**Kick-off: powered knee orthosis for gait training**

Rehabilitation hospitals want to help stroke patients bend and straighten one knee in step while they relearn walking. We will offer a powered single-leg rehabilitation orthosis: a knee-ankle-foot brace with shoe, a knee drive that clips onto it, and a control and battery pack. Expect 100 sets a year.

**Wearer**
- Left leg first. The drive must also serve right-leg braces.
- Knee axis 490 mm and ankle axis 100 mm above the floor; knee up to 90 mm wide. Shank length adjustable by at least 5 mm either way.

**Knee**
- Bends from straight to at least 100 degrees, for sitting.
- Drive: 4.8 N m continuous, 9 N m peak, up to 360 degrees a second.
- Swings freely without power. The brace can be locked straight by hand, and carries 35 N m when straight.

**Ankle**
- Unpowered, at least 15 degrees each way, with adjustable limits that carry 30 N m.
- Lifts the toe with at least 1 N m from neutral. Slows its fall after heel strike with an adjustable moment, up to 7 N m.

**Handling**
- The drive goes on and off the worn brace without tools.
- Nothing rigid stands more than 140 mm outward from the middle of the knee, where the hand swings past.
- Brace, drive and pack together weigh at most 4 kg.
- The therapist walks behind and needs the controls at hand, on a 38 mm belt. A stop button must cut the drive without relying on software.

**Supply and life**
- Two hours on a charge at an average of 25 W; never above 30 V.
- Indoor clinic use, with sweat and daily wiping.
- Five million steps.

Processes and suppliers are open.

**Design reasoning**

The leg carries the body, so the drive only adds torque at the knee. The brace sees larger loads. I size each knee hinge for 20 N m, 40 N m for the pair against the 35 asked if they share it almost evenly, and the ankle limits for 30 N m.

**Getting a motor past the swinging hand**

The knee needs about 90 mm, so I set the hinges 120 mm apart. That leaves 104 mm between their screw and nut heads, and puts the outer shank bar's face 62.5 mm from the middle. A 26 mm brushless gearmotor of the right power is 103 mm long. On the knee axis it would reach 165 mm before any coupling, and the limit is 140. It therefore lies along the thigh and turns the corner through gears. A worm would turn the corner too, but one with enough reduction tends to hold the knee when power is off. A straight bevel pair can be driven backward.

The pair has 15 and 45 teeth to the full circle, of module 1.5. With the 35:1 planetary head, 60 mN m x 35 x 3 x 0.77 gives 4.8 N m. At 33 mN m/A, 3.4 A gives 9 N m, and a comparator cuts the bridges off there. Unloaded on 21.6 V the motor makes 6300 rpm; divided by 105 that is 60 rpm, or 360 degrees a second.

At 9 N m the teeth carry 9 / 0.030 = 300 N at mid-face. That is a lot to hang on a small gearhead, so a 686 bearing supports the shaft beyond the pinion. Its bracket is dowelled to the motor plate and also holds the outer of two 6800 bearings on the knee shaft. Both gears are 42CrMo4 with hardened, greased teeth. The wheel is cut for 120 degrees each way, because on a right leg the arm swings the other way. A magnet in the shaft's end gives the knee angle.

**Clipping on without tools**

Screws would hold the drive well, but the brief rules out tools. I use three couplings. A nose on the brace's outer knee pivot enters a boss on the frame and lines up the axes. A 5 mm pin, 175 mm up the thigh, enters a socket slotted along the bar, so 1 mm of height error either way does no harm; a spring latch holds it. The drive arm grips the shank bar between a sprung pin and a hook.

To bend the knee, the pin pushes the bar with 9 / 0.064 = 140 N. To straighten it, the hook pulls with 9 / 0.069 = 130 N. The thigh pin takes 9 / 0.175 = 51 N. The grip has 0.4 mm of play and lets the bar slide lengthwise, so small errors between the axes don't load the leg. There is a hook at each end of the arm block, one for each leg. A nose on the bar's front edge keeps the arm from latching in the wrong one, which would upset the angle reading.

**A brace that works on its own**

The bars are 6061-T6 cut from plate: 20 x 6 mm at the thigh and 16 x 5 mm at the shank. At a rivet hole the shank bar sees 20,000 / 210 = 95 MPa. I estimate just under 110 MPa where it blends into the hinge eye and the nose, so those radii are generous.

Each hinge is a clevis of two hardened steel cheeks with a bronze bush on a steel sleeve. A ring drops 22 mm to lock it, and a sprung ball parks the ring for powered walking. Three rivets hold the cheeks. The lowest is dressed flush because the ring slides over it, and it keeps bending away from the hole for the ball. Holes at 8 mm pitch in the lower bars give 8 mm of length either way.

**Braking the toe, then lifting it**

A spring alone could resist the toe's fall, but 7 N m at a 14 mm lever needs 500 N. My largest spring fills its 6.8 mm channel and reaches about 840 MPa at 100 N. So the outer joint has an adjustable oil damper. A cam on the stirrup pushes a tappet 4.1 mm in 20 degrees, and 670 N x 4.1 mm / 0.349 rad gives 7.9 N m.

Two rear springs lift the toe: (23 + 63) N x 14 mm = 1.2 N m from neutral. Both must be shot-peened and preset, which the model doesn't specify yet. Without peening I would expect them to have little or no margin in fatigue.

The front stops share the wearer's 30 N m, about 15 / 0.0138 = 1.1 kN on the inner one. Stirrup and plungers are therefore hardened 420 stainless, and so is the tappet under its cam. The ankle bodies are 7075 forks that carry the pivot in both cheeks, and each lower bar sits in a close channel whose walls take the moment. The foot plate is 6 mm of 7075, widest at the stirrup. The shoe is an open-toed leather upper with three hook and loop straps.

**What goes to the therapist**

Battery and main board on the thigh would add weight to the weak leg and put the controls out of reach. They go into a belt pack. Six lithium-ion cells give 21.6 V, 25.2 V when full, and 54 Wh; 54 / 25 = 2.2 hours. The stop button's contact breaks the driver's supply. One screened 5.5 mm cable runs from a push-pull plug on top of the drive, in a slack loop, to the pack. Such a plug stays latched when its cable is tugged, so a therapist who drops too far behind could pull the wearer's leg away. The cable needs a breakaway coupling in its own length, because one on the drive would be pulled sideways and could jam; the pull that frees it has to be tested on the worn brace. Nothing electric sits on the shank or foot.

**Making a hundred**

At 100 sets a year I avoid dedicated moulds. Frame, arm and brackets are milled, with the frame's fits in one set-up. Bars, cheeks and latch are cut from plate or sheet, which keeps them flat or simply bent. Pins and bushes are turned. Covers and pack are sintered PA12 with 2 to 2.4 mm walls and threaded inserts. Leather and foam are cut and shaped over forms. Motor, damper, bearings, connectors, battery and fasteners are bought.

The knee shaft, wheel and arm go into the frame first, then motor, plate and bracket as one. Sensors, latch and covers follow, and the arm's end block goes on last. Each ankle body is filled with its springs, lowered over the stirrup and closed by pressing in the pivot sleeve. For service, four screws free the outer cover and four the pack's lid.

**Check against the brief**

- Left and right legs: met by the tooth sector and the two hooks.
- Wearer's size: met; 104 mm clear at the knee, 8 mm of length either way.
- Knee bend: met, 120 degrees.
- Torque: 4.8 and 9 N m not shown. Both sums pass by 1% on an assumed efficiency, without the motor's heat in its fanless housing. That has to be worked out and both torques measured; a shortfall needs a stronger motor. I estimate that holding the brace's own shank and shoe level takes nearly all of the 4.8, so long holds in that position leave no help for the leg.
- Speed: missed under load. It is 360 degrees a second only without load at 21.6 V; under torque the drive is slower, by an amount to be tested. It needs a faster winding, with driver and wiring to suit; I must still ask the buyer what torque goes with that speed.
- Free swing: to be tested. The train can be driven backward but drags through 105:1; unclipping the drive frees the knee fully.
- Hand lock: met, by a ring on each hinge. 35 N m straight: not shown. Play in the rings can load one hinge beyond its 20 N m, so the share has to be worked out.
- Ankle: 20 degrees each way, met. Limits that carry 30 N m: missed. They do so only if both joints are set alike; set unevenly, one stop can take all of it, up to 30 / 0.0109 = 2.8 kN on the outer screw. Each joint must therefore carry the full 30 N m alone; its stops, body, lower bar and side of the stirrup have to be worked out for that, and a thicker bar would add weight.
- Toe lift 1.2 N m and brake 7.9 N m: met by calculation. The damper's heat, up to 670 N x 4.1 mm = 2.7 J a step, must still be checked against its hourly rating.
- Tool-free fitting: met; two thumb tabs release it.
- Width: met, about 125 mm.
- Mass: estimated at 3.3 kg, to be weighed.
- Belt: met, 39 mm between the clip's bend and the case's ledges. Stop: met, its contact cuts the driver's supply. Voltage: 25.2 V at most from the battery; peaks when the motor brakes are to be tested.
- Running time: 2.2 hours by calculation with new cells, to be tested; missed once they age below 50 / 54 = 93% of their capacity. The pack needs larger cells than 2.5 Ah.
- Sweat and wiping: to be tested. The arm leaves the housing through an open slot, so it must be wiped and never sprayed.
- Five million steps: to be tested. The hinge blends and the rear springs are the places to watch.

The model below still has a cable that can't break away, and knee hinges and ankle joints that count on sharing the load. I won't release it for a patient until all of these are put right.

design.py (build123d, millimetres) builds the pieces and their assembly, and ends with product, the parts list, where each made piece names the folder of its shop programs. Its other words: bodies: what moves as one, the first standing still; joins: how the copies of a body hold; joints: a tree, each at 0 in the pose drawn; after: joints that move first; holds_by: the pair that keeps a setting, or hand, or load; lifted: off the floor for this move; stops: copies that meet at the end of a range; loops: pins that close a linkage; couples: gears, screws, belts and cables; followers: pushed along until they touch; springs: their two ends; cables: drawn only; order: each copy with the way it comes from, and how far; show: about six seconds of the product at work; stands: false if it is held, hung or bolted down; mounted: what a wall, door or bench holds; along: threaded on before the wire is fixed; limbs: a latch, tab or flap that bends as part of its piece; yearly: how many are made in a year; spec: the ratings, loads, sizes and flows of such a product; drives: what moves each axis; tools: tool points with their payload; tolerances: datums, sizes and fits that matter, by piece. Part 1 of 4:

FILE: design.py
"""Clip-on knee drive on a long leg brace (left leg), with its control pack."""
import functools
import math
from collections import namedtuple

from build123d import *


# ---------------------------------------------------------------- skeleton
KNEE_Z, ANKLE_Z, BAR_X = 490, 100, 7
SETBACK = 4                      # knee pivot behind the bars' centre line
KNEE_X = BAR_X + SETBACK
HINGE_Y = 60  # each knee hinge from the leg's middle
FLEX, KNEE_RANGE, ANKLE_RANGE = 12, 120, 20
SOLE_SLOPE = 2
POINT = 0.3                      # height of a drill's point over its diameter

# ---------------------------------------------------------------- brace
THIGH_W, THIGH_T, SHANK_W, SHANK_T, BAR_BEND = 20, 6, 16, 5, 30
SPLAY, SPLAY_AT = 5.5, 76        # the thigh bars lean out above the hinge
OUTER_TOP, INNER_TOP = 279, 238  # centres of their round ends
THIGH_END = [(6, 18), (-14, 27)]  # slant that stops the knee straight
HEAD_R, CHEEK_R, CHEEK_T, CHEEK_TOP = 11, 13, 2, 74  # knee clevis, behind the motor unit
EYE_BLENDS = (20, 6)             # radii from a shank bar's eye into its rear edge, below it and above it
CHEEK_RIVETS, RIVET_D, RIVET_HOLE = (51, 67), 4, 4.1  # for 20 N m a hinge
FLUSH_RIVET, FLUSH_SINK = 32, 6.5  # a third rivet holds the thigh bar's end below the ball plunger; the lock ring slides over it
PIVOT_D, PIVOT_PLAY, BUSH_D = 8, 0.07, 10  # knee and ankle pivots; a pressed bush takes 0.025 of the play
PIVOT_HEX, HEX_PLAY, HEX_ROUND = 9, 0.1, 10  # hexagon that keys a knee pivot in its cheek
PRESS, FINE_PRESS = 0.04, 0.03   # on turned seats of 8 to 10; on smaller and on ground ones
RING_H, RING_WALL, RING_END, RING_PLAY, RING_LEAD = 14, 1.5, 3, 0.2, 0.5  # lock rings
RING_UP = 33.4                   # a parked ring's lower edge, 7 above where the shank bar's cam can lift it
GRIP_REACH, GRIP_W, GRIP_H = 26, 8, 8  # a ring's two finger lugs, from the bar's middle
RETAINER_D, RETAINER_L, BALL_D, BALL_STROKE = 3.5, 9, 3, 0.8  # bought ball plunger in a thigh bar's rear edge
DIMPLE_D, BALL_AT = 2.2, RING_H - 3  # the hole by which a parked ring hangs on that ball
BALL_IN = math.sqrt(BALL_D ** 2 - DIMPLE_D ** 2) / 2 - RING_PLAY
BALL_OUT = BALL_D / 2 - BALL_IN
WARD_AT, WARD_OUT, WARD_W, WARD_BLEND = -74, 5, 6, 8  # nose on the outer shank bar's front edge, behind the drive arm
RING_DROP = RING_UP - math.sqrt(CHEEK_R ** 2 - (THIGH_W / 2 - SETBACK + RING_PLAY) ** 2)
CRANK, CRANK_UPPER, CRANK_LOWER = 10, (-45, -115), (113, 70)  # jogs of the inner shank bars
UPPER_END, LOWER_TOP, LOWER_END = -245, 190, 29
KNOB_Z, KNOB_PITCH = 282, 16
LENGTH_STEP = KNOB_PITCH // 2    # the shank can be set so much longer or shorter
ANKLE_SCREWS = (29, 44)
ANKLE_T, ANKLE_R, ANKLE_GAP, CHANNEL_X = 12, 19.5, 4.5, 14
ANKLE_Y = HINGE_Y - 1.5 * SHANK_T - ANKLE_T / 2
BODY_EDGE, BODY_HIP, CAP_ROOM = CHANNEL_X + 7, 12, 13  # half width of an ankle body; where it has that width; where its face steps down to the cap
SEAT_DEPTH, SEAT_PLAY = 3, 0.04  # the channel that takes a lower bar is so deep, and so much wider than the bar
SEAT_BAND = 0.01                 # its walls and the bar's edges are each held to this, plus or minus
FORK_R, FORK_TOP = 62.5, 20      # the arched roof of the slot between a body's two cheeks
ANKLE_BORE = 8.1                 # an ankle bush runs on the same diameter of its sleeve that is pressed into the cheeks
BARREL_LEAN, BARREL_TOP, BARREL_W, LOCK_SCREW_AT = 16, 66, 14, 52  # the outer joint's damper barrel, along its own axis
LUG_TOP, STEM_X, STEM_TOP = 48, 5.5, 53  # the rear lug holds its whole screw; the stem between it and the barrel stands 5 higher
INNER_LUG_TOP = 64               # the inner joint has two tall spring channels
LIFT_LUG_X, LIFT_LUG_TOP = SHANK_W / 2 + 0.5, 77  # the rear one rises beside the bar's jog, for the long lift spring
SHOULDER, SHOULDER_R = 8, 10     # top and radius of the stirrup's crowned shoulders
SHOULDER_X = {1: (-12, CHANNEL_X), -1: (-CHANNEL_X, CHANNEL_X)}  # their centres on the outer and the inner head
STOP_GAP = CHANNEL_X * math.sin(math.radians(ANKLE_RANGE)) + (SHOULDER_R - SHOULDER) * (1 - math.cos(math.radians(ANKLE_RANGE)))  # a spring screw turned in so far stops the ankle at 0 degrees
CHANNEL_D, CHANNEL_THREAD = 6.8, 15  # spring channels
PLUNGER_D, PLUNGER_TIP, PLUNGER_L, STOP_PIN_D = 6.6, 5, 11, 3
PLUNGER_SEAT = SHOULDER + (CHANNEL_D - PLUNGER_TIP) * POINT
FRONT_STOP_X, FRONT_STOP_D, FRONT_STOP_L = -11.5, 6, 16  # the outer joint's stop screw, beside the barrel and along it
FRONT_LUG_X, FRONT_LUG_TOP, FRONT_THREAD = -16, 30, 20  # its lug
CAM_AT, CAM_SLOPE = 17, 35       # where the stirrup's cam meets the tappet at half stroke, and the slope of the tappet's face
TAPPET_D, TAPPET_SEAT, TAPPET_L, TAPPET_TIP, TONGUE_T = 7.15, 18, 13.5, 13.2, 4.2
DAMPER_D, DAMPER_PITCH, DAMPER_L, DAMPER_STROKE, DAMPER_ROD, SPINDLE_D, SPINDLE_L = 8, 0.75, 30, 5, 2.5, 4, 6  # bought oil damper
DIAL_D, DIAL_H, DIAL_LIFT, DIAL_TURN = 14, 9, 0.5, -20
DIAL_BORE, DIAL_SCREW_AT, BARREL_SCREW_L = 4.1, 3.2, 6  # the dial slips on the damper's spindle; the tips of two screws hold dial and damper

# ---------------------------------------------------------------- cuffs
BAND_T, BAND_H, CUFF_T, LINER_T, STRAP_T, STRAP_W = 2, 35, 2, 4, 1.5, 25
SLANT, FALL = 0.28, 0.2          # rise of the thigh cuff's top edge toward the outer side; fall of the calf strap
LOW_BAND, TOP_BAND, CALF_BAND = 104, 216, 311
LOW_STRAP, TOP_STRAP, CALF_STRAP, KEEPER = 123, 234, 298, 176
BAND_RIVETS, CALF_RIVETS = (8, 18), (17, 28)  # thigh rivets
SPLIT, KEEPER_AT, KEEPER_W = 147, 207, 38  # round the leg from the back, through the inner side
LOOP_PITCH, LOOP_WIRE, ROLLER_D, TAB_SEAM, TAIL_R = 11, 3, 4.5, 36, 8
SEAM_W, SEAM_DEPTH, SEAM_EDGE = 0.8, 0.3, 3.5  # the furrow that a row of stitches draws in a strap; its distance from the edge

# ---------------------------------------------------------------- shoe
SOLE_TOP, OUTSOLE_T, INSOLE_T, LEATHER_T = 24, 4, 3, 2  # insole and leather thickness
SOLE = [(58, 0), (52, 23), (35, 41), (10, 51), (-25, 51), (-70, 50), (-120, 53), (-160, 53), (-195, 41), (-214, 20), (-219, 0)]
STIRRUP_T, STIRRUP_W, STIRRUP_X, STIRRUP_BEND, STIRRUP_R, EYE_R = 3, 28, -8, 6, 22, 10
HORN = [(12, -17), (20, -9), (29, 5), (31, 14)]  # rear edge of the horn on each head
HORN_ROOT, HORN_TOP = 13.5, 24   # its face, up the body's rear edge with the toe right down
PLATE_T, PLATE_L, PLATE_W, PLATE_X, WING, NUT_ROOM = 6, 170, 44, -50, (44, 78), 7.5  # foot plate
PLATE_SCREWS = [(STIRRUP_X + x, y) for x in (-7, 7) for y in (-30, 30)]
# the last, from the sole up: height, toe end, heel end, half width in front and behind, fullness
LAST = [(-16, -325, 54, 53, 45, 3.7), (2, -283, 53, 51, 44, 3.6), (20, -228, 52, 48, 42.5, 3.2), (38, -175, 50, 43, 41, 2.85), (56, -132, 47, 39, 38.5, 2.6),
        (74, -103, 44, 36, 36, 2.45), (92, -81, 41.5, 34, 34, 2.35), (110, -64, 39.5, 32, 32.5, 2.25), (128, -52, 38, 31, 31.5, 2.2)]
TOE_OPENING, COLLAR, COLLAR_H, COLLAR_FRONT = -168, 116, 16, -50
INSTEP = [(-80, 98, 48, 76), (-119, 70, 48, 71), (-156, 50, 43, 53)]  # each strap: crown x, z, lean, length down the side
PULL_TAB, CROWN_SEAM = 15, 25    # a strap's free end, beyond its hook tape; its upper cross seam, from the instep's middle
TAPE_W, TAPE_T, TAPE_FROM, STRAP_RAMP = 20, 1, 3, (4, 28)  # hook and loop tapes, from the instep's middle; where a strap rises onto them from the inner side

# ---------------------------------------------------------------- motor unit: x back, y up the thigh, z out from the shank bar's face
PIN_Y, ARM_R = 175, 66  # thigh pin and shank pin from the knee
MODULE, WHEEL_TEETH, PINION_TEETH, FACE, SHIFT, BACKLASH = 1.5, 45, 15, 8, 0.3, 0.15  # bevel pair
WHEEL_GAPS, WHEEL_FLAT = 31, 21  # toothed sector
CONE = MODULE * math.hypot(WHEEL_TEETH, PINION_TEETH) / 2
MOTOR_Z, PLATE_Y, MOTOR_PLATE_T, MOTOR_CIRCLE = 34, 43, 6, 10  # gearmotor and its plate
FRAME_HALF, FRAME_IN, FRAME_OUT, FRAME_STEP, FRAME_LAND, FRAME_TOP = 17.5, 7.5, 13.5, 66, 144, 192  # frame
WEB_IN, WEB_OUT, RIB_OUT = 16, 20, 23  # its upper part
ARM_IN, ARM_OUT, WHEEL_WEB = 14.3, 18.3, 22.3  # arm and wheel
BEARING_D, BEARING_BORE, BEARING_W, SHIM_T = 19, 10, 5, 0.2  # 6800
BEARING_SEAT, JOURNAL = 18.99, 10.005  # K7 and k5
DOWEL_D, DOWEL_FIT, LEAD_IN = 3, 0.02, 0.3
PILOT_BEARING, PILOT_SEAT, PILOT_LIP = (6, 13, 5), 12.99, 10.5  # 686 beyond the pinion, in a K7 seat
SHAFT_STOP, SHAFT_L = PLATE_Y + 3, 30  # the gearhead's shaft: its collar from the knee, its length from the face
BRACKET_IN, BRACKET_FACE, BRACKET_OUT, ANGLE_BOARD_Z = 28, 35, 49, 36  # outer bearing bracket
BOSS_IN, NOSE_D, MAGNET_TOP = 4.4, 11, 35.3  # centre coupling and sensor magnet
SHANK_PIN_D, PAD_T, COUPLING_PLAY, BLOCK_IN, BLOCK_H = 6, 1, 0.2, 0.5, 18  # shank coupling
HOOK_T, HOOK_W, HOOK_LIP, HOOK_RAMP, HOOK_IN, HOOK_OUT = 3, 16, 4, 3.3, -9.2, 13
PIN_OUT, PIN_TRAVEL, PIN_FLOOR, CROSS_PIN_Z, CROSS_PIN_L = 3.5, 4, 7.8, 5.5, 14  # inside the arm end
SPRING_POCKET_D, SPRING_POCKET = 4.8, 2.5
LEVER_T, LEVER_BEND, LEVER_PIVOT = 2, 2, (-10, CROSS_PIN_Z + PIN_TRAVEL / 2)  # release lever on the arm end's top face
TAB_X, TAB_W, TAB_Z = -32.5, 9, 14  # its thumb tab
LEVER_SHOULDER = 2.5  # of the DIN 923 screw that it turns on
PIN_AHEAD = SETBACK + SHANK_W / 2 + COUPLING_PLAY + SHANK_PIN_D / 2
HOOK_FROM_PIN = SHANK_PIN_D / 2 + SHANK_W + 2 * COUPLING_PLAY + PAD_T
ARM_LEAD = math.degrees(math.asin(PIN_AHEAD / ARM_R))
SKEW = math.degrees(math.asin(SETBACK / PIN_Y))
LATCH_T, LATCH_BEND, LATCH_ROOT, LATCH_TAB, LATCH_Y, SOCKET_D, SOCKET_NECK = 1, 4, 92, -42, 168, 11.6, 9.2  # thigh latch
RIM_IN, RIM_OUT, WALL, SLOT_TOP = 19, 23, 2, 44  # wall and arm slot
RIM = [(0, -49), (13, -46), (24, -38), (35, -20), (40, 2), (43, 40), (44, 87), (42.5, 125), (38.5, 160), (31, 186), (18, 204), (0, 211)]
SIDE_WALL = [(RIM_OUT, 0, 0, 0), (45, 4.5, 5, 8), (68, 11.5, 14, 38)]  # height; drawn in at the sides, the knee end and the top
CROWN, CROWN_R = [(-60, 17), (-32, 37.5), (-4, 48), (24, 53), (52, 55.5), (108, 58.5), (164, 62), (220, 57)], 110
CAP_AT, CAP_TILT, CAP_SIZE = (0, 2, 36), 15, (28, 52, 21)
FLOOR = [(-60, 5.5), (75, 5.5), (220, 14.5)]  # inner cover
COVER_SCREWS = [(s * x, y) for x, y in ((34, 58), (29, 154)) for s in (-1, 1)]
FLOOR_SCREWS = [(s * x, y) for x, y in ((12, 60), (13, 148)) for s in (-1, 1)]
BRACKET_SCREWS = [(s * 14.5, 45.5) for s in (-1, 1)]
BRACKET_DOWELS, BRACKET_DOWEL_D, BRACKET_DOWEL_L = [(s * 15.4, 40) for s in (-1, 1)], 2.5, 8
FOOT_SCREWS = [(s * 11, PLATE_Y + MOTOR_PLATE_T / 2) for s in (-1, 1)]
BOSS_SCREWS = [(13 * math.cos(a), 13 * math.sin(a)) for a in map(math.radians, (90, 210, 330))]
WHEEL_SCREWS = [(15 * math.cos(a), 15 * math.sin(a)) for a in map(math.radians, (45, 135, 225, 315))]
WHEEL_DOWEL = (0, -15)
MOTOR_SCREWS = [(MOTOR_CIRCLE * math.cos(a), MOTOR_CIRCLE * math.sin(a)) for a in map(math.radians, (45, 135, 225, 315))]
BLOCK_SCREWS = [(s * 8.5, -ARM_R - 3) for s in (-1, 1)]
HOOK_SCREWS = [(s * 4, 4.5) for s in (-1, 1)]
LATCH_SCREWS = [(0, LATCH_ROOT - 14), (0, LATCH_ROOT - 5)]
LATCH_STUDS, STUD_D, STUD_THREAD = [(0, PIN_Y - 12), (0, PIN_Y + 12)], 4, 4.5
PIN_PLATE_SCREWS, PIN_PLATE_T = [(s * 10, PIN_Y) for s in (-1, 1)], 5
THIGH_PIN_D, THIGH_PIN_L, PIN_SHIFT = 5, 6, 1  # the socket's slot lets the pin lie 1 higher or lower
ATTITUDE_AT, ATTITUDE_SIZE, ATTITUDE_HOLES = (25, 106), (21, 74), [(3, -33), (3, 33)]
ANGLE_SIZE, ANGLE_HOLES, ANGLE_T, BOARD_T = (31, 24), [(-12.5, 0), (12.5, 0)], 1, 1.6
SOCKET_SEAT, SOCKET_WALL = 211, 6  # cable socket
KEY_W, KEY_L, KEY_AT, KEY_FLOOR, KEYWAY_TOP, SET_SCREW_AT = 2, 10, -36.5, 1.8, 4, -39  # DIN 6885 key on the gearhead's 6 mm shaft

# ---------------------------------------------------------------- control pack: x toward the outer side, y up, z forward
PACK_AT, PACK_SIZE, PACK_R, PACK_WALL = (200, 44, 832), (128, 110), 8, 2.4
PACK_SEAM, PACK_DEPTH = 26, 46
BEAD_Y, BEAD_W, BEAD_H = 45, 3, 1.5  # rib round the pack, under its top
PACK_SCREWS = [(x, y) for x in (-56, 56) for y in (-47, 47)]
BATTERY_SIZE, BATTERY_Y = (112, 68, 20), -8.5  # six 18650 cells side by side
MAIN_SIZE, MAIN_Z, MAIN_HOLES = (100, 86), 29, [(x, y) for x in (-44, 44) for y in (-39, 39)]  # main board
MAIN_PLUG, BATTERY_PLUG_X = (28, 32), -14  # headers of main cable and battery on the board; all mouths face out over its top edge
PLUG_Y, PLUG_Z = 32, 34.5        # where the plugs seat on those headers, in the pack
STRAP_POSTS = [(0, BATTERY_Y + s * 39) for s in (-1, 1)]
HOLDER_T, CUSHION_T, CUSHION_FITTED = 1.5, 3, 2  # battery strap and its foam
CLIP_SCREWS, CLIP_W, CLIP_T, CLIP_BEND = [(-8, 41), (8, 41)], 30, 1, 4  # belt clip
CLIP_SPINE = [(47, -0.5), (32, -0.5), (25, -7), (-22, -0.35), (-32, -6)]  # its throat lies on the case
CLIP_PRELOAD = 2                 # degrees: it presses the case with 14 N, and a 2 mm belt with over 30
BARB_X, BARB_Y, BARB_SIZE = 20, -14, (6, 9, 3)  # two ledges beside the clip catch under a 38 mm belt
STOP_X, POWER_X, CONTROLS_Z, JACK_Y, GLAND_AT, KEYS_Y = -26, 32, 14, 37, (10, 36), 30  # controls and charging socket

# ---------------------------------------------------------------- places
LOW = (Align.CENTER, Align.CENTER, Align.MIN)
HIGH = (Align.CENTER, Align.CENTER, Align.MAX)
SIDE, FLIP = Location(Plane.XZ), Rot(180, 0, 0)
KNEE = Pos(KNEE_X, 0, KNEE_Z)
THIGH = KNEE * Rot(0, FLEX, 0)
UNIT = KNEE * Rot(0, FLEX - SKEW, 0) * SIDE * Pos(0, 0, HINGE_Y + SHANK_T / 2)
ARM = KNEE * Rot(0, ARM_LEAD, 0) * SIDE * Pos(0, 0, HINGE_Y + SHANK_T / 2)
MOTOR_AXIS = Pos(0, 0, MOTOR_Z) * Rot(90, 0, 0)
GEARHEAD = Pos(0, 0, -PLATE_Y - MOTOR_PLATE_T)
PINION = UNIT * MOTOR_AXIS * Rot(0, 0, (ARM_LEAD - FLEX + SKEW) * WHEEL_TEETH / PINION_TEETH)
ANKLE = Pos(BAR_X, 0, ANKLE_Z)
ANKLE_RISE = ANKLE_Z - SOLE_TOP
SHOE = ANKLE * Rot(0, -SOLE_SLOPE, 0) * Pos(0, 0, -ANKLE_RISE)
PACK = Location(Plane(PACK_AT, x_dir=(0, -1, 0), z_dir=(-1, 0, 0)))  # on the belt of the therapist, who walks behind the wearer
SIDES = (1, -1)                  # outer, inner
THIGH_HINGE = {s: THIGH * SIDE * Pos(0, 0, s * HINGE_Y) for s in SIDES}
SHANK_HINGE = {s: KNEE * SIDE * Pos(0, 0, s * HINGE_Y) for s in SIDES}
ANKLE_JOINT = {s: ANKLE * SIDE * Pos(0, 0, s * ANKLE_Y) for s in SIDES}
BARREL = Rot(0, 0, BARREL_LEAN)
OUTWARD = {1: Location(), -1: FLIP}
LOWER_BAR = {s: ANKLE_JOINT[s] * Pos(0, 0, s * (ANKLE_T + SHANK_T) / 2) for s in SIDES}


# ================================================================ features
# A hole runs down its place's z. kind: "drill", "tap" (drawn at the major diameter) or "ream". sink: diameter of a 90 degree countersink. fine: a fine pitch.
Drilling = namedtuple("Drilling", "at d depth kind sink blind fine", defaults=("drill", 0, False, 0))
PITCH = {2: 0.4, 2.5: 0.45, 3: 0.5, 4: 0.7, 5: 0.8, 6: 1, 8: 1.25}
SINK = {3: 6.72, 4: 8.96}        # ISO 10642 heads


def pilot(hole):
    """Diameter and full depth of the drill that starts a hole."""
    if hole.kind == "tap":
        pitch = hole.fine or PITCH[hole.d]
        return round(hole.d - pitch + 0.01, 1), hole.depth + 3 * pitch * hole.blind
    if hole.kind == "ream":
        return round(hole.d - 0.2, 1), hole.depth
    return hole.d, hole.depth


def reamed(at, d, depth, blind=False):
    """A fit, with a lead-in at its mouth."""
    return Drilling(at, d, depth, "ream", d + 2 * LEAD_IN, blind)


def turned(*outline):
    """The solid that an outline of (radius, z) sweeps about Z."""
    with BuildPart() as part:
        with BuildSketch(Plane.XZ):
            Polygon(*outline, align=None)
        revolve(axis=Axis.Z)
    return part.part


def drill(holes):
    """Cuts the holes from the part that is being built."""
    for hole in holes:
        r, (core, deep) = hole.d / 2, pilot(hole)
        mouth = [(hole.sink / 2, 0.6), (hole.sink / 2, 0), (r, r - hole.sink / 2)] if hole.sink else [(r, 0.6)]
        end = [(r, -hole.depth), (core / 2, -hole.depth)] * (deep > hole.depth) + [(r, -deep)] * (hole.kind == "ream") + [(core / 2, -deep), (0, -deep - POINT * core)] if hole.blind else [(r, -hole.depth - 0.6), (0, -hole.depth - 0.6)]
        add(turned((0, 0.6), *mouth, *end).moved(hole.at), mode=Mode.SUBTRACT)


def layer(z):
    return Plane.XY.offset(z)


def mirrored(half):
    """A closed run of points from its half with x >= 0."""
    return half + [(-x, y) for x, y in half[-2:0:-1]]


def folded(spine, t, radius):
    """The edge of a bent bar or sheet whose middle runs through the spine."""
    with BuildSketch() as edge:
        with BuildLine():
            FilletPolyline(*spine, radius=radius + t / 2) if len(spine) > 2 else Line(*spine)
        trace(line_width=t)
    return edge.sketch


# ================================================================ brace: bars and knee hinges (x back, y up, z toward the outer side)
def splayed(side):
    """The middle of a thigh bar above its bend."""
    return Pos(-SETBACK, SPLAY_AT, 0) * Rot(side * SPLAY, 0, 0)


def thigh_spine(side):
    rise = (OUTER_TOP if side > 0 else INNER_TOP) - SPLAY_AT
    return [(THIGH_END[-1][1] + 3, 0), (SPLAY_AT, 0), (SPLAY_AT + rise, side * rise * math.tan(math.radians(SPLAY)))]


def thigh_rivets(side):
    """On the bar's outer face, z outward."""
    top = TOP_BAND + side * SLANT * (HINGE_Y + (TOP_BAND - SPLAY_AT) * math.tan(math.radians(SPLAY)))
    return [splayed(side) * Pos(0, band + y - SPLAY_AT, side * THIGH_T / 2) * OUTWARD[side] for band in (LOW_BAND, round(top)) for y in BAND_RIVETS]


SOCKET = Pos(-SETBACK, PIN_Y * math.cos(math.radians(SKEW)), SHANK_T / 2)
SOCKET_FOOT, SOCKET_COLLAR, SOCKET_SHANK, SOCKET_FLOOR = 4.8, 10.65, 9, RIB_OUT - THIGH_PIN_L - 0.5  # thigh socket
SOCKET_GROOVE = (WEB_IN - LATCH_T - 0.35, WEB_IN + 0.25)


def thigh_holes(side):
    holes = [Drilling(Pos(-SETBACK, y, THIGH_T / 2), RIVET_HOLE, THIGH_T) for y in (FLUSH_RIVET, *CHEEK_RIVETS)]
    holes += [Drilling(at, RIVET_HOLE, THIGH_T) for at in thigh_rivets(side)]
    holes += [reamed(Pos(THIGH_W / 2 - SETBACK, RING_UP + BALL_AT, 0) * Rot(0, 90, 0), RETAINER_D, RETAINER_L, blind=True)]
    return holes + [Drilling(SOCKET * Pos(0, 0, SOCKET_COLLAR), SOCKET_SHANK, THIGH_T + 1, "ream")] * (side > 0)


def thigh_upright(side):
    spine = thigh_spine(side)
    with BuildPart() as part:
        with BuildSketch(Plane.YZ.offset(-SETBACK)):
            add(folded(spine, THIGH_T, BAR_BEND))
        extrude(amount=THIGH_W / 2, both=True)
        with BuildSketch():
            Polygon(*THIGH_END[::-1], (THIGH_END[0][0], spine[0][0]), (THIGH_END[-1][0], spine[0][0]), align=None)
        extrude(amount=THIGH_T / 2, both=True)
        with Locations(splayed(side) * Pos(0, math.dist(*spine[1:]), 0)):
            Cylinder(THIGH_W / 2, THIGH_T)
        drill(thigh_holes(side))
    return part.part


def make_outer_thigh_upright():
    return thigh_upright(1)


def make_inner_thigh_upright():
    return thigh_upright(-1)


def upper_spine(side):
    return [(-20, 0), (UPPER_END, 0)] if side > 0 else [(-20, 0), (CRANK_UPPER[0], 0), (CRANK_UPPER[1], CRANK), (UPPER_END, CRANK)]


def upper_face(side, z):
    """On an upper shank bar's outer face at a height above the floor, z outward."""
    return Pos(-SETBACK, z - KNEE_Z, upper_spine(side)[-1][1] + side * SHANK_T / 2) * OUTWARD[side]


def upper_holes(side):
    return ([reamed(Pos(0, 0, side * SHANK_T / 2) * OUTWARD[side], BUSH_D, SHANK_T)] + [Drilling(upper_face(side, CALF_BAND + y), RIVET_HOLE, SHANK_T) for y in CALF_RIVETS]
            + [Drilling(upper_face(side, KNOB_Z - k * KNOB_PITCH), 4.2, SHANK_T) for k in range(3)])


def upper_shank_upright(side):
    """The head's slant is the knee's stop, and a cam: it lifts a ring that was pushed down on a bent knee, and lets it drop only when the knee is straight."""
    spine, front = upper_spine(side), -SETBACK - SHANK_W / 2
    (heel, lip), (nose, top) = THIGH_END
    on_stop = lambda x: (x, lip + (top - lip) * (x - heel) / (nose - heel))
    with BuildPart() as part:
        with BuildSketch(Plane.YZ.offset(-SETBACK)):
            add(folded(spine, SHANK_T, BAR_BEND))
        extrude(amount=SHANK_W / 2, both=True)
        with BuildSketch() as head:
            Circle(HEAD_R)
            Polygon((front, spine[0][0]), (front + SHANK_W, spine[0][0]), (front + SHANK_W, 0), (heel - 0.5, 0), on_stop(heel - 0.5), on_stop(nose + 0.6), (nose, top - 2), (nose, -8), align=None)
            for y, radius in zip((-HEAD_R, HEAD_R), EYE_BLENDS):
                fillet(head.vertices().sort_by_distance((heel, y, 0))[0], radius)
        extrude(amount=SHANK_T / 2, both=True)
        with Locations((-SETBACK, *spine[-1])):
            Cylinder(SHANK_W / 2, SHANK_T)
        drill(upper_holes(side))
    return part.part


def make_outer_shank_upright():
    """Its nose keys the shank coupling: the front hook meets it while the sprung pin still lies on the bar, so that on either leg the arm latches in the rear hook only."""
    front = -SETBACK - SHANK_W / 2
    with BuildPart() as part:
        add(upper_shank_upright(1))
        with BuildSketch() as nose:
            with Locations((front - WARD_OUT, WARD_AT)):
                Circle(WARD_W / 2, align=(Align.MIN, Align.CENTER))
            with Locations((front, WARD_AT)):
                Rectangle(SHANK_W / 2, WARD_W + 2 * WARD_BLEND, align=(Align.MIN, Align.CENTER))
            fillet([v for v in nose.vertices() if abs(v.X - front) < 0.01 and abs(v.Y - WARD_AT) < WARD_W], WARD_BLEND)
        extrude(amount=SHANK_T / 2, both=True)
    return part.part


def make_inner_shank_upright():
    return upper_shank_upright(-1)


def lower_spine(side):
    return [(LOWER_END, 0), (LOWER_TOP, 0)] if side > 0 else [(LOWER_END, 0), (CRANK_LOWER[1], 0), (CRANK_LOWER[0], CRANK), (LOWER_TOP, CRANK)]


def lower_holes(side):
    face = lambda y, z: Pos(0, y, z + side * SHANK_T / 2) * OUTWARD[side]
    return ([Drilling(face(y, 0), 4.5, SHANK_T, sink=SINK[4]) for y in ANKLE_SCREWS]
            + [Drilling(face(LOWER_TOP - k * LENGTH_STEP, lower_spine(side)[-1][1]), 4, SHANK_T, "tap") for k in range(7)])  # both knobs and the screw between them hold at each of three lengths


def lower_upright(side, stock=0):
    """Its edges are milled to width where they lie in the ankle body's channel."""
    spine = lower_spine(side)
    with BuildPart() as part:
        with BuildSketch(Plane.YZ):
            add(folded(spine, SHANK_T, BAR_BEND))
        extrude(amount=SHANK_W / 2, both=True)
        with Locations((0, *spine[0]), (0, *spine[-1])):
            Cylinder(SHANK_W / 2, SHANK_T)
        if stock:
            with Locations((0, LOWER_END, 0)):
                Box(SHANK_W + 2 * stock, INNER_LUG_TOP - LOWER_END, SHANK_T, align=(Align.CENTER, Align.MIN, Align.CENTER))
        drill(lower_holes(side))
    return part.part


def make_outer_lower_upright():
    return lower_upright(1)


def make_inner_lower_upright():
    return lower_upright(-1)


CHEEK_RIVET_HOLES = [Drilling(Pos(-SETBACK, y, CHEEK_T), RIVET_HOLE, CHEEK_T) for y in CHEEK_RIVETS]
CHEEK_HOLES = [reamed(Pos(0, 0, CHEEK_T), PIVOT_D, CHEEK_T), Drilling(Pos(-SETBACK, FLUSH_RIVET, 0) * FLIP, RIVET_HOLE, CHEEK_T, sink=FLUSH_SINK)] + CHEEK_RIVET_HOLES
KEYED_CHEEK_HOLES = [Drilling(Pos(0, 0, CHEEK_T), PIVOT_HEX - 0.2, CHEEK_T), Drilling(Pos(-SETBACK, FLUSH_RIVET, CHEEK_T), RIVET_HOLE, CHEEK_T, sink=FLUSH_SINK)] + CHEEK_RIVET_HOLES


def cheek_plate(holes):
    with BuildPart() as part:
        with BuildSketch():
            with Locations((-SETBACK, (CHEEK_TOP - CHEEK_R) / 2)):
                SlotOverall(CHEEK_TOP + CHEEK_R, THIGH_W - 0.4, rotation=90)
            Circle(CHEEK_R)
        extrude(amount=CHEEK_T)
        drill(holes)
    return part.part


def make_knee_cheek():
    return cheek_plate(CHEEK_HOLES)


def make_keyed_cheek():
    """Its hexagon holds the pivot against the screw's torque, so that only the bush turns."""
    with BuildPart() as part:
        add(cheek_plate(KEYED_CHEEK_HOLES))
        with BuildSketch():
            RegularPolygon(PIVOT_HEX / 2, 6, major_radius=False)
        extrude(amount=CHEEK_T, mode=Mode.SUBTRACT)
    return part.part


HINGE_T = THIGH_T + 2 * CHEEK_T
RING_RELIEFS = [Drilling(Pos(x * (THIGH_W / 2 + RING_PLAY - 0.9), y * (HINGE_T / 2 + RING_PLAY - 1.3), RING_H), 3.4, RING_H) for x in SIDES for y in SIDES]  # at the corners
RING_HALF = THIGH_W / 2 + RING_PLAY + RING_END
RING_HOLES = [Drilling(Pos(s * GRIP_REACH, 0, BALL_AT) * Rot(0, s * 90, 0), DIMPLE_D, GRIP_REACH - RING_HALF + RING_END) for s in SIDES]


def make_lock_ring():
    """Stands on z = 0, and goes on either way round. It falls by its own weight; only the top 4 mm of its travel touch the ball that parks it. Finger and thumb reach its lugs round the motor unit."""
    long, wide = THIGH_W + 2 * RING_PLAY, HINGE_T + 2 * RING_PLAY
    side = wide / 2 + RING_WALL
    half = [(-GRIP_REACH, GRIP_W / 2), (-RING_HALF, side), (RING_HALF, side), (GRIP_REACH, GRIP_W / 2)]
    with BuildPart() as part:
        with BuildSketch() as outline:
            Polygon(*half[::-1], *[(x, -y) for x, y in half], align=None)
            fillet([v for v in outline.vertices() if abs(v.X) > GRIP_REACH - 0.1], 1.5)
            Rectangle(long, wide, mode=Mode.SUBTRACT)
        extrude(amount=RING_H)
        with GridLocations(2 * RING_HALF + GRIP_REACH, 0, 2, 1):
            Box(GRIP_REACH, 2 * side + 1, RING_H - GRIP_H, align=LOW, mode=Mode.SUBTRACT)
        with BuildSketch(Plane.XZ):  # lead-in for the ball
            with Locations((0, RING_H - RING_LEAD / 2)):
                Trapezoid(long + 2 * RING_LEAD, RING_LEAD, 45, rotation=180)
        extrude(amount=RING_RELIEFS[0].at.position.Y, both=True, mode=Mode.SUBTRACT)
        drill(RING_RELIEFS + RING_HOLES)
    return part.part


def bush(length, bore):
    r, big = bore / 2, (BUSH_D + PRESS) / 2
    with BuildPart() as part:
        Cylinder(big, length)
        chamfer(part.edges().filter_by(GeomType.CIRCLE), 0.3)
        Hole(r)
    return part.part


def make_knee_bush():
    """Stands proud of the shank bar on both sides, as its thrust faces."""
    return bush(THIGH_T - 0.3, PIVOT_D)


def make_ankle_bush():
    return bush(ANKLE_GAP - 0.2, ANKLE_BORE)


KNEE_PIVOT_HEAD, KNEE_NUT_HEAD = (1, 5.5), (3, 0)  # heights of flange and nose


def sleeve_blank(flange, nose):
    """Head above z = 0; the M5 thread goes right through."""
    with BuildPart() as part:
        Cylinder((PIVOT_D - PIVOT_PLAY) / 2, HINGE_T - 0.05, align=HIGH)
        chamfer(part.edges().sort_by(Axis.Z)[0], 0.4)
        Cylinder(HEX_ROUND / 2, CHEEK_T - 0.05, align=HIGH)
        Cylinder(7, flange, align=LOW)
        if nose:
            Cylinder(NOSE_D / 2, nose, align=LOW)
        chamfer(part.edges().filter_by(GeomType.CIRCLE).sort_by(Axis.Z)[-1], 0.6)
        Hole(2.5)
    return part.part


def sleeve_nut(flange, nose):
    with BuildPart() as part:
        add(sleeve_blank(flange, nose))
        with BuildSketch():
            Circle(HEX_ROUND)
            RegularPolygon((PIVOT_HEX - HEX_PLAY) / 2, 6, major_radius=False, mode=Mode.SUBTRACT)
        extrude(amount=-CHEEK_T, mode=Mode.SUBTRACT)
    return part.part


def make_knee_pivot():
    """The outer pivot: its nose enters the motor unit's centre boss."""
    return sleeve_nut(*KNEE_PIVOT_HEAD)


def make_knee_nut():
    return sleeve_nut(*KNEE_NUT_HEAD)


def socket_blank():
    """In the unit's z. The groove under its cone takes the latch."""
    r, neck, tip = SOCKET_D / 2, SOCKET_NECK / 2, RIB_OUT - 0.05
    shank, (groove, lip) = (SOCKET_SHANK + PRESS) / 2, SOCKET_GROOVE
    with BuildPart() as part:
        with BuildSketch(Plane.XZ):
            Polygon((0, SOCKET_FOOT), (shank - 0.4, SOCKET_FOOT), (shank, SOCKET_FOOT + 0.4), (shank, SOCKET_COLLAR), (r, SOCKET_COLLAR), (r, groove), (neck, groove),
                    (neck, lip), (r, lip), (r, tip - 3.5), (r - 1.4, tip), (0, tip), align=None)
        revolve(axis=Axis.Z)
    return part.part


def make_thigh_socket():
    """Pressed in with its slot along the bar: the slot takes the torque, and any unit fits any brace."""
    with BuildPart() as part:
        add(socket_blank())
        with BuildSketch(layer(SOCKET_FLOOR)):
            SlotCenterToCenter(2 * PIN_SHIFT, THIGH_PIN_D + 0.1, rotation=90)
        extrude(amount=RIB_OUT - SOCKET_FLOOR, mode=Mode.SUBTRACT)
    return part.part


# ================================================================ ankle joints (x back, y up, z toward the outer side)
def on_barrel(x, y):
    return tuple((BARREL * Pos(x, y)).position)[:2]


# The outer joint brakes the toe's fall with an oil damper. Springs in both joints lift the toe, and both have a stop each way, set alike from 20 to 0 degrees. All are greased.
# Of the wearer's 30 N m the inner front plunger takes 1070 N and the outer stop screw 1380 N, each on a line across its shoulder: 1120 and 1270 MPa, where yield starts at 2200.
Channel = namedtuple("Channel", "side x top screw pin")
SPRUNG = [Channel(1, CHANNEL_X, LUG_TOP, 6, 18), Channel(-1, -CHANNEL_X, INNER_LUG_TOP, 8, 32), Channel(-1, CHANNEL_X, LIFT_LUG_TOP, 8, 45)]  # outer rear, inner front, inner rear
FRONT_STOP_TIP = (Rot(0, 0, -BARREL_LEAN - ANKLE_RANGE) * Pos(SHOULDER_X[1][0], SHOULDER - SHOULDER_R)).position.Y + SHOULDER_R
DAMPER_FOOT = TAPPET_SEAT + TAPPET_L + DAMPER_STROKE
LOCK_SCREW = BARREL * Pos(0, LOCK_SCREW_AT)


def ankle_holes(side):
    down = lambda x, y: Pos(x, y, 0) * Rot(-90, 0, 0)
    holes = [reamed(Pos(0, 0, -side * ANKLE_T / 2) * OUTWARD[-side], PIVOT_D, ANKLE_T)]
    holes += [Drilling(Pos(0, y, side * ANKLE_T / 2) * OUTWARD[side], 4, ANKLE_T, "tap") for y in ANKLE_SCREWS]
    for _, x, top, *_ in (channel for channel in SPRUNG if channel.side == side):
        holes += [Drilling(down(x, top), CHANNEL_D, top - PLUNGER_SEAT, blind=True), Drilling(down(x, top), 8, CHANNEL_THREAD, "tap", blind=True)]
    if side > 0:
        thread_top = LOCK_SCREW_AT + 4
        tapped = Drilling(BARREL * down(0, thread_top), DAMPER_D, thread_top - DAMPER_FOOT + 2, "tap", blind=True, fine=DAMPER_PITCH)
        holes += [Drilling(BARREL * down(0, BARREL_TOP), pilot(tapped)[0], BARREL_TOP - TAPPET_SEAT, blind=True), Drilling(BARREL * down(0, BARREL_TOP), DAMPER_D + 0.2, BARREL_TOP - thread_top, blind=True),
                  Drilling(LOCK_SCREW * Pos(0, 0, ANKLE_T / 2 + SEAT_DEPTH), 3, (ANKLE_T - pilot(tapped)[0]) / 2 + SEAT_DEPTH, "tap"), tapped,
                  Drilling(BARREL * down(FRONT_STOP_X, FRONT_LUG_TOP), FRONT_STOP_D, FRONT_THREAD, "tap", blind=True)]
    return holes


def ankle_body(side):
    """A fork in one piece, whose two cheeks carry the pivot. The walls of its channel take the bar's moment with under 70 MPa; the two screws only hold the bar in."""
    half, face = BARREL_W / 2, ANKLE_T / 2 + SEAT_DEPTH
    if side > 0:
        top = [(BODY_EDGE, LUG_TOP), (STEM_X, LUG_TOP), (STEM_X, STEM_TOP), on_barrel(half, STEM_TOP), on_barrel(half, BARREL_TOP), on_barrel(-half, BARREL_TOP),
               on_barrel(-half, FRONT_LUG_TOP), on_barrel(FRONT_LUG_X, FRONT_LUG_TOP), on_barrel(FRONT_LUG_X, SHOULDER)]
    else:
        top = [(BODY_EDGE, LIFT_LUG_TOP), (LIFT_LUG_X, LIFT_LUG_TOP), (LIFT_LUG_X, INNER_LUG_TOP), (-BODY_EDGE, INNER_LUG_TOP), (-BODY_EDGE, BODY_HIP), (2 - BODY_EDGE, 0)]
    wall = (SHANK_W + SEAT_PLAY) / 2
    seat = [(0, ANKLE_T / 2), (wall, ANKLE_T / 2), (wall, face - LEAD_IN), (wall + LEAD_IN, face), (0, face)]
    with BuildPart() as part:
        with BuildSketch(layer(-side * ANKLE_T / 2)) as outline:
            Polygon((BODY_EDGE - 2, 0), (BODY_EDGE, BODY_HIP), *top, align=None)
            fillet(outline.vertices().filter_by_position(Axis.Y, 20, LIFT_LUG_TOP + 1), 2.2)
            Circle(ANKLE_R)
        extrude(amount=side * (ANKLE_T + SEAT_DEPTH))
        with BuildSketch():  # slot for the stirrup's head
            with Locations((0, FORK_TOP - FORK_R)):
                Circle(FORK_R)
        extrude(amount=ANKLE_GAP / 2, both=True, mode=Mode.SUBTRACT)
        with BuildSketch(layer(side * ANKLE_T / 2)):  # room for the cap
            Circle(ANKLE_R + 0.3)
            Rectangle(3 * BODY_EDGE, 2 * CAP_ROOM)
        extrude(amount=side * SEAT_DEPTH, mode=Mode.SUBTRACT)
        with BuildSketch(Plane.XZ):  # the bar's channel, with a lead-in
            Polygon(*mirrored([(x, side * z) for x, z in seat[::side]]), align=None)
        extrude(amount=-2 * BARREL_TOP, mode=Mode.SUBTRACT)
        drill(ankle_holes(side))
    return part.part


def make_outer_ankle_body():
    return ankle_body(1)


def make_inner_ankle_body():
    return ankle_body(-1)


ANKLE_SLEEVE = ANKLE_T - 0.05


def make_ankle_sleeve():
    """Pressed from the inside through both cheeks of the body; the bush runs on it between them. A set stop presses each seat with 23 MPa."""
    seat = (PIVOT_D + PRESS) / 2
    with BuildPart() as part:
        with BuildSketch(Plane.XZ):
            Polygon((0, 1), (6.6, 1), (7, 0.6), (7, 0), (seat, 0), (seat, 0.5 - ANKLE_SLEEVE), (seat - LEAD_IN, -ANKLE_SLEEVE), (0, -ANKLE_SLEEVE), align=None)
        revolve(axis=Axis.Z)
        Hole(2.5)
    return part.part


CAP_T, CAP_STUD = 2, 8
CAP_HOLES = [Drilling(Pos(0, 0, CAP_T) * Rot(0, 0, a) * Pos(15.5, 0, 0), 2.5, CAP_T) for a in (10, 100, 190, 280)]  # for a pin spanner


def make_ankle_cap():
    """Its M5 stud screws into the sleeve until the disc seats on the outer cheek."""
    with BuildPart() as part:
        with BuildSketch(Plane.XZ):
            Polygon((0, -CAP_STUD), (1.9, -CAP_STUD), (2.5, 0.6 - CAP_STUD), (2.5, -2), (1.9, -2), (1.9, 0), (ANKLE_R, 0), (ANKLE_R, CAP_T - 0.8), (ANKLE_R - 0.8, CAP_T),
                    (12, CAP_T), (12, CAP_T + 2), (10, CAP_T + 3.5), (0, CAP_T + 3.5), align=None)
        revolve(axis=Axis.Z)
        drill(CAP_HOLES)
    return part.part


def make_ankle_plunger():
    """Its flat tip lies on the stirrup's crowned shoulder, and its cone on the channel's floor in the two cheeks."""
    r, tip = PLUNGER_D / 2, PLUNGER_TIP / 2
    return turned((0, 0), (tip, 0), (r, (r - tip) * 2 * POINT), (r, PLUNGER_L - LEAD_IN), (r - LEAD_IN, PLUNGER_L), (0, PLUNGER_L))


# The cam is a circle that pushes square on the tappet's slanted face: 4.1 mm for 20 degrees of toe fall, so the damper's 670 N brake with 8 N m and their friction.
CAM_R, CAM_THROW = CAM_AT * math.cos(math.radians(CAM_SLOPE)), CAM_AT * math.sin(math.radians(CAM_SLOPE))
TAPPET_FACE = (CAM_R - CAM_THROW * math.sin(math.radians(ANKLE_RANGE / 2))) / math.cos(math.radians(CAM_SLOPE))

def cam_lobe():
    with BuildSketch() as lobe:
        with Locations(BARREL * Rot(0, 0, CAM_SLOPE - ANKLE_RANGE / 2) * Pos(CAM_THROW, 0)):
            Circle(CAM_R)
        Polygon((-10, 6), (6.5, 6), (2, 20), (-10, 20), align=None, mode=Mode.INTERSECT)
        fillet(lobe.vertices().sort_by(Axis.Y)[-1], 0.6)
    return lobe.sketch


def tappet_blank():
    """Its shoulder is z = 0."""
    r, tip = TAPPET_D / 2, TAPPET_TIP - TAPPET_SEAT
    return turned((0, tip), (r, tip), (r, TAPPET_L - 0.4), (r - 0.4, TAPPET_L), (0, TAPPET_L))


def tappet_face(x):
    return x, TAPPET_FACE - TAPPET_SEAT + x * math.tan(math.radians(CAM_SLOPE))


def make_ankle_tappet():
    """Takes the cam's side thrust off the damper's rod. Its tongue runs between the two cheeks, and keeps it from turning."""
    with BuildPart() as part:
        add(tappet_blank())
        with GridLocations(0, TONGUE_T + TAPPET_D, 1, 2):
            Box(2 * TAPPET_D, TAPPET_D, TAPPET_SEAT, align=HIGH, mode=Mode.SUBTRACT)
        with BuildSketch(Plane.XZ):
            Polygon(tappet_face(-TAPPET_D), (TAPPET_D, -TAPPET_SEAT), tappet_face(TAPPET_D), align=None)
        extrude(amount=TAPPET_D, both=True, mode=Mode.SUBTRACT)
    return part.part


DIAL_SCREW = Pos(0, 0, DIAL_SCREW_AT) * Rot(0, 90, 0)
DIAL_HOLES = [Drilling(DIAL_SCREW * Pos(0, 0, DIAL_D / 2), 3, (DIAL_D - DIAL_BORE) / 2 + 0.3, "tap")]


def dial_blank():
    r, bore = DIAL_D / 2, DIAL_BORE / 2
    return turned((bore, DIAL_H), (bore, LEAD_IN), (bore + LEAD_IN, 0), (r - 0.5, 0), (r, 0.5), (r, DIAL_H - 2), (r - 1.5, DIAL_H))


def make_ankle_dial():
    """Knurled. It slips over the damper's adjusting spindle by hand, and a set screw holds it there."""
    with BuildPart() as part:
        add(dial_blank())
        drill(DIAL_HOLES)
    return part.part


# The two rear springs press with 23 and 63 N, and lift the toe with 1.2 N m at neutral and 2 at the stop; foot and shoe ask 0.85.
# The hardened stop pin in each spring meets the screw before the spring is solid.
Coil = namedtuple("Coil", "wire outer coils free fitted")
SPRING_FOOT = SHOULDER + PLUNGER_L
SPRING_ROOM = [channel.pin + round(STOP_GAP, 2) for channel in SPRUNG]
REAR_COIL, FRONT_COIL, LIFT_COIL = Coil(1, 6.4, 13, 27.5, SPRING_ROOM[0]), Coil(1.1, 6.4, 22, 43, SPRING_ROOM[1]), Coil(1.3, 6.5, 28, 58.5, SPRING_ROOM[2])
PIN_COIL = Coil(0.35, 4.5, 6, 14.5, ARM_IN + SPRING_POCKET - PIN_FLOOR)


def coil(spring):
    with BuildPart() as part:
        Cylinder(spring.outer / 2, spring.fitted, align=LOW)
        Hole(spring.outer / 2 - spring.wire)
    return part.part


def make_front_spring():
    return coil(FRONT_COIL)


def make_rear_spring():
    return coil(REAR_COIL)


def make_lift_spring():
    return coil(LIFT_COIL)


def make_pin_spring():
    return coil(PIN_COIL)


# ================================================================ shoe (origin on the sole's top, under the ankle)
STIRRUP_WEB = -PLATE_T - STIRRUP_T / 2
STIRRUP_NECK = 4
STIRRUP_SPINE = [(-ANKLE_Y, STIRRUP_NECK), (-ANKLE_Y, STIRRUP_WEB), (ANKLE_Y, STIRRUP_WEB), (ANKLE_Y, STIRRUP_NECK)]
STIRRUP_HOLES = ([reamed(Pos(0, 0, ANKLE_RISE) * SIDE * Pos(0, 0, s * (ANKLE_Y + STIRRUP_T / 2)) * OUTWARD[s], BUSH_D, STIRRUP_T) for s in SIDES]
                 + [Drilling(Pos(x, y, -PLATE_T), 4.5, STIRRUP_T) for x, y in PLATE_SCREWS])


STIRRUP_HEAD = Pos(0, ANKLE_RISE) * Rot(0, 0, -SOLE_SLOPE)


def stirrup_head(side, stock):
    """Two crowned shoulders round the pivot's eye, and the horn that ends the toe's fall on the body's rear edge."""
    top, root = (tuple((Rot(0, 0, -ANKLE_RANGE) * Pos(BODY_EDGE, y)).position)[:2] for y in (HORN_TOP, HORN_ROOT))
    with BuildSketch() as head:
        with Locations([(x, SHOULDER - SHOULDER_R) for x in SHOULDER_X[side]]):
            Circle(SHOULDER_R + stock)
        with Locations((0, SHOULDER - SHOULDER_R)):
            Rectangle(2 * STIRRUP_R + 1, STIRRUP_R, align=(Align.CENTER, Align.MAX))
        Circle(STIRRUP_R, mode=Mode.INTERSECT)
        Circle(EYE_R)
        Polygon(*HORN, top, root, (CHANNEL_X, root[1]), align=None)
        fillet([v for v in head.vertices() if v.Y > 1 and abs(math.hypot(v.X, v.Y) - EYE_R) < 0.01], 1.8)
        fillet([v for v in head.vertices() if v.Y > 1 and v.X > CHANNEL_X], 1.2)
    return head.sketch


def make_stirrup(stock=0):
    """Hardened: its web twists under the ankle's moment, and its heads run under plungers, stop screw and tappet."""
    with BuildPart() as part:
        with BuildSketch(Plane.YZ.offset(STIRRUP_X)):
            add(folded(STIRRUP_SPINE, STIRRUP_T, STIRRUP_BEND))
        extrude(amount=STIRRUP_W / 2, both=True)
        for side in SIDES:
            with BuildSketch(Plane.XZ.offset(side * ANKLE_Y)):
                Polygon((STIRRUP_X - STIRRUP_W / 2, STIRRUP_NECK), (STIRRUP_X + STIRRUP_W / 2, STIRRUP_NECK), (9, ANKLE_RISE - 32), (11, ANKLE_RISE - 24), (17, ANKLE_RISE - 13),
                        (-18, ANKLE_RISE - 12), (-15, ANKLE_RISE - 22), (-15, ANKLE_RISE - 32), align=None)
                add(stirrup_head(side, stock).moved(STIRRUP_HEAD))
                if side > 0:
                    add(cam_lobe().moved(STIRRUP_HEAD))
            extrude(amount=STIRRUP_T / 2, both=True)
        drill(STIRRUP_HOLES)
    return part.part


FOOT_PLATE_HOLES = [Drilling(Pos(x, y, 0), 4.5, PLATE_T, sink=SINK[4]) for x, y in PLATE_SCREWS]


def plate_outline(room):
    half = [(PLATE_X - PLATE_L / 2 - room, PLATE_W / 2 + room), *[(STIRRUP_X + s * WING[0] / 2, WING[1] / 2 + room) for s in (-1, 1)], (PLATE_X + PLATE_L / 2 + room, PLATE_W / 2 + room)]
    with BuildSketch() as outline:
        Polygon(*half[::-1], *[(x, -y) for x, y in half], align=None)
        fillet(outline.vertices(), 15 + room)
    return outline.sketch


def make_foot_plate():
    """Widest at the stirrup, where the moment is largest, and tapered from there without an inside corner. 30 N m gives 110 MPa at the front holes; it lasts at 200."""
    with BuildPart() as part:
        extrude(plate_outline(0), amount=-PLATE_T)
        drill(FOOT_PLATE_HOLES)
    return part.part


def sole_outline():
    with BuildSketch() as outline:
        with BuildLine():
            Spline(*SOLE, *[(x, -y) for x, y in SOLE[-2:0:-1]], periodic=True)
        make_face()
    return outline.sketch


TREAD = SHOE.inverse() * Pos(BAR_X + ANKLE_RISE * math.sin(math.radians(SOLE_SLOPE)), 0, OUTSOLE_T)


def make_midsole():
    """A wedge, with beds for the upper, the foot plate and the stirrup."""
    with BuildPart() as part:
        extrude(sole_outline().moved(Pos(0, 0, LEATHER_T)), amount=-SOLE_TOP - LEATHER_T)
        split(bisect_by=Plane(TREAD), keep=Keep.TOP)
        with Locations((TOE_OPENING - 0.3, 0, 0)):
            Box(260, 140, LEATHER_T, align=(Align.MIN, Align.CENTER, Align.MIN), mode=Mode.SUBTRACT)
        extrude(plate_outline(0.3), amount=-PLATE_T, mode=Mode.SUBTRACT)
        with BuildSketch():
            with Locations((STIRRUP_X, 0)):
                RectangleRounded(STIRRUP_W + 3, 2 * ANKLE_Y + STIRRUP_T + 0.6, 2.2)
        extrude(amount=-PLATE_T - STIRRUP_T, mode=Mode.SUBTRACT)
        with BuildSketch():  # room for the nuts
            with Locations(*PLATE_SCREWS):
                Circle(5)
        extrude(amount=-PLATE_T - STIRRUP_T - NUT_ROOM, mode=Mode.SUBTRACT)
    return part.part


def make_outsole():
    with BuildPart() as part:
        extrude(sole_outline(), amount=-OUTSOLE_T)
    return part.part


def last_point(row, turn):
    z, toe, heel, fore, hind, n = row
    c, s = math.cos(turn), math.sin(turn)
    k = (abs(c) ** n + abs(s) ** n) ** (-1 / n)
    return Vector((toe + heel) / 2 + (heel - toe) / 2 * c * k, ((fore + hind) / 2 + (hind - fore) / 2 * c * k) * s * k, z)


@functools.cache
def last(grown, tapes=0):
    """The shoemaker's last, with so much leather on it, and so much more on its outer side."""
    sections, count = [], 40
    for i, row in enumerate(LAST):
        below, above, points = LAST[max(i - 1, 0)], LAST[min(i + 1, len(LAST) - 1)], []
        for turn in (2 * math.pi * k / count for k in range(count)):
            out = (last_point(row, turn + 0.01) - last_point(row, turn - 0.01)).cross(Vector(0, 0, 1)).normalized()
            rise = last_point(above, turn) - last_point(below, turn)
            ramp = min(max((last_point(row, turn).Y - STRAP_RAMP[0]) / (STRAP_RAMP[1] - STRAP_RAMP[0]), 0), 1)
            points.append(last_point(row, turn) + out * (grown + tapes * math.cos(ramp * math.pi / 2) ** 2) * math.hypot(1, rise.dot(out) / rise.Z))
        sections.append(Wire([Edge.make_spline(points, periodic=True, parameters=list(range(count + 1)))]))
    return Solid.make_loft(sections)


def soled_last(grown):
    """The last down to its sole, with so much leather on it and under it."""
    with BuildPart() as part:
        add(last(grown))
        split(bisect_by=layer(LEATHER_T - grown), keep=Keep.TOP)
        if grown:
            fillet(part.faces().filter_by(GeomType.PLANE).sort_by(Axis.Z)[0].edges(), grown)
    return part.part


def quarter(side):
    """Half of the upper, lasted right under the foot. The two are sewn up the heel and along the sole, and open down the instep to let the foot in."""
    with BuildPart() as part:
        with Locations((TOE_OPENING, -side * 35, -1)):
            Box(260, 70, COLLAR + 1, align=(Align.MIN, Align.CENTER, Align.MIN))
        add(soled_last(LEATHER_T), mode=Mode.INTERSECT)
        add(soled_last(0), mode=Mode.SUBTRACT)
    return part.part


def make_outer_quarter():
    return quarter(1)


def make_inner_quarter():
    return quarter(-1)


def make_insole():
    row = (0, *LAST[1][1:])
    heel = [last_point(row, math.radians(a)) for a in (0, 15, 30, 45, 60, 80, 100)]
    half = [(p.X - 1.2 * (k < 4), max(p.Y - 1.2, 0)) for k, p in enumerate(heel)] + [(-172, 44), (-196, 35), (-210, 17), (-214, 0)]
    with BuildPart() as part:
        with BuildSketch():
            with BuildLine():
                Spline(*[(round(x), round(y)) for x, y in half], *[(round(x), -round(y)) for x, y in half[-2:0:-1]], periodic=True)
            make_face()
        extrude(amount=INSOLE_T)
    return part.part


STRAP_SEAT = LEATHER_T + 0.05
HOOK_SEAT, TAPES_T = STRAP_SEAT + TAPE_T, 2 * TAPE_T


def make_collar():
    """A band sewn round the shoe's opening."""
    with BuildPart() as part:
        with Locations((COLLAR_FRONT, 0, COLLAR)):
            Box(120, 140, COLLAR_H, align=(Align.MIN, Align.CENTER, Align.MAX))
        add(last(STRAP_SEAT + LEATHER_T), mode=Mode.INTERSECT)
        add(last(STRAP_SEAT), mode=Mode.SUBTRACT)
    return part.part


def instep_place(k):
    x, z, lean, _ = INSTEP[k]
    return Pos(x, 0, z) * Rot(0, -lean, 0)


def instep_strap(k):
    """Lasted over the upper, and sewn down on the inner side. On the outer side its hook tape, sewn on by two cross seams, closes on the quarter's loop tape."""
    on_last, end = instep_place(k).inverse(), -INSTEP[k][3]
    with BuildPart() as seams:
        with Locations((0, 0, end + PULL_TAB + SEAM_EDGE)):
            Box(STRAP_W + 2, 70, SEAM_W, align=(Align.CENTER, Align.MAX, Align.CENTER))
        with Locations((0, -CROWN_SEAM, 0)):
            Box(STRAP_W + 2, SEAM_W, 2 * STRAP_W)
        add(last(STRAP_SEAT + LEATHER_T - SEAM_DEPTH, TAPES_T).moved(on_last), mode=Mode.SUBTRACT)
    with BuildPart() as part:
        with Locations((0, 0, end)):
            Box(STRAP_W, 140, 120, align=LOW)
        add(last(STRAP_SEAT + LEATHER_T, TAPES_T).moved(on_last), mode=Mode.INTERSECT)
        add(last(STRAP_SEAT, TAPES_T).moved(on_last), mode=Mode.SUBTRACT)
        add(seams.part, mode=Mode.SUBTRACT)
    return part.part


def make_ankle_strap():
    return instep_strap(0)


def make_instep_strap():
    return instep_strap(1)


def make_toe_strap():
    return instep_strap(2)


def tape(k, seat):
    """Hook or loop tape under a strap, from the instep's opening to the pull tab. A closed pair holds 8 N a cm2 in shear."""
    on_last = instep_place(k).inverse()
    with BuildPart() as part:
        with Locations((0, -TAPE_FROM, PULL_TAB - INSTEP[k][3])):
            Box(TAPE_W, 70, 120, align=(Align.CENTER, Align.MAX, Align.MIN))
        add(last(seat + TAPE_T).moved(on_last), mode=Mode.INTERSECT)
        add(last(seat).moved(on_last), mode=Mode.SUBTRACT)
    return part.part


def make_ankle_loop_tape():
    return tape(0, STRAP_SEAT)


def make_ankle_hook_tape():
    return tape(0, HOOK_SEAT)


def make_instep_loop_tape():
    return tape(1, STRAP_SEAT)


def make_instep_hook_tape():
    return tape(1, HOOK_SEAT)


def make_toe_loop_tape():
    return tape(2, STRAP_SEAT)


def make_toe_hook_tape():
    return tape(2, HOOK_SEAT)


# ================================================================ bands, cuffs, liners and straps (z up the limb)
# A limb's section is two half circles with flats at the bars. The radius is the bars' inner face, and grows with the height.
Limb = namedtuple("Limb", "bar front back y radius at taper")
THIGH_LIMB = Limb(-SETBACK, -23, 8, 0, HINGE_Y - THIGH_T / 2 / math.cos(math.radians(SPLAY)), SPLAY_AT, math.tan(math.radians(SPLAY)))
CALF_LIMB = Limb(BAR_X, BAR_X - 16, BAR_X + 10, -CRANK / 2, HINGE_Y - SHANK_T / 2 - CRANK / 2, 0, 0)
# A strip's middle winds round circles (x, y, r; r < 0 turns right, 0 is an end), given for each height. Its edges: height at the origin, rise along x, rise along y.
Strip = namedtuple("Strip", "path t low high")
CUFF_D = -BAND_T - CUFF_T / 2
ON_CUFF = -BAND_T + STRAP_T / 2
FOLD_R, PLY = 2.3, STRAP_T + 0.7  # a fold's middle radius; from layer to layer, with the pile between


def girth(limb, z, out):
    return limb.radius + (z - limb.at) * limb.taper + out * math.hypot(1, limb.taper)


def off_circle(x, y, r, angle, along=0.0):
    """An end that leaves a circle at that angle, and runs on along the tangent."""
    c, s = math.cos(math.radians(angle)), math.sin(math.radians(angle))
    return x + r * c - along * s, y + r * s + along * c, 0


def band_path(limb, width):
    def path(z):
        r = girth(limb, z, -BAND_T / 2)
        return [(limb.bar - width / 2, limb.y - r, 0), (limb.back, limb.y, r), (limb.bar - width / 2, limb.y + r, 0)]
    return path


def cuff_path(limb, out):
    """Right round the leg, with the opening at the front."""
    def path(z):
        r = girth(limb, z, out)
        return [off_circle(limb.front, limb.y, r, SPLIT + 7, -4), (limb.front, limb.y, r), (limb.back, limb.y, r), (limb.front, limb.y, r), off_circle(limb.front, limb.y, r, SPLIT - 7, 4)]
    return path


def fold(limb, z, angle, along):
    """The middle of a loop's bar."""
    return off_circle(limb.front, limb.y, girth(limb, z, ON_CUFF + FOLD_R), angle, along)[:2]
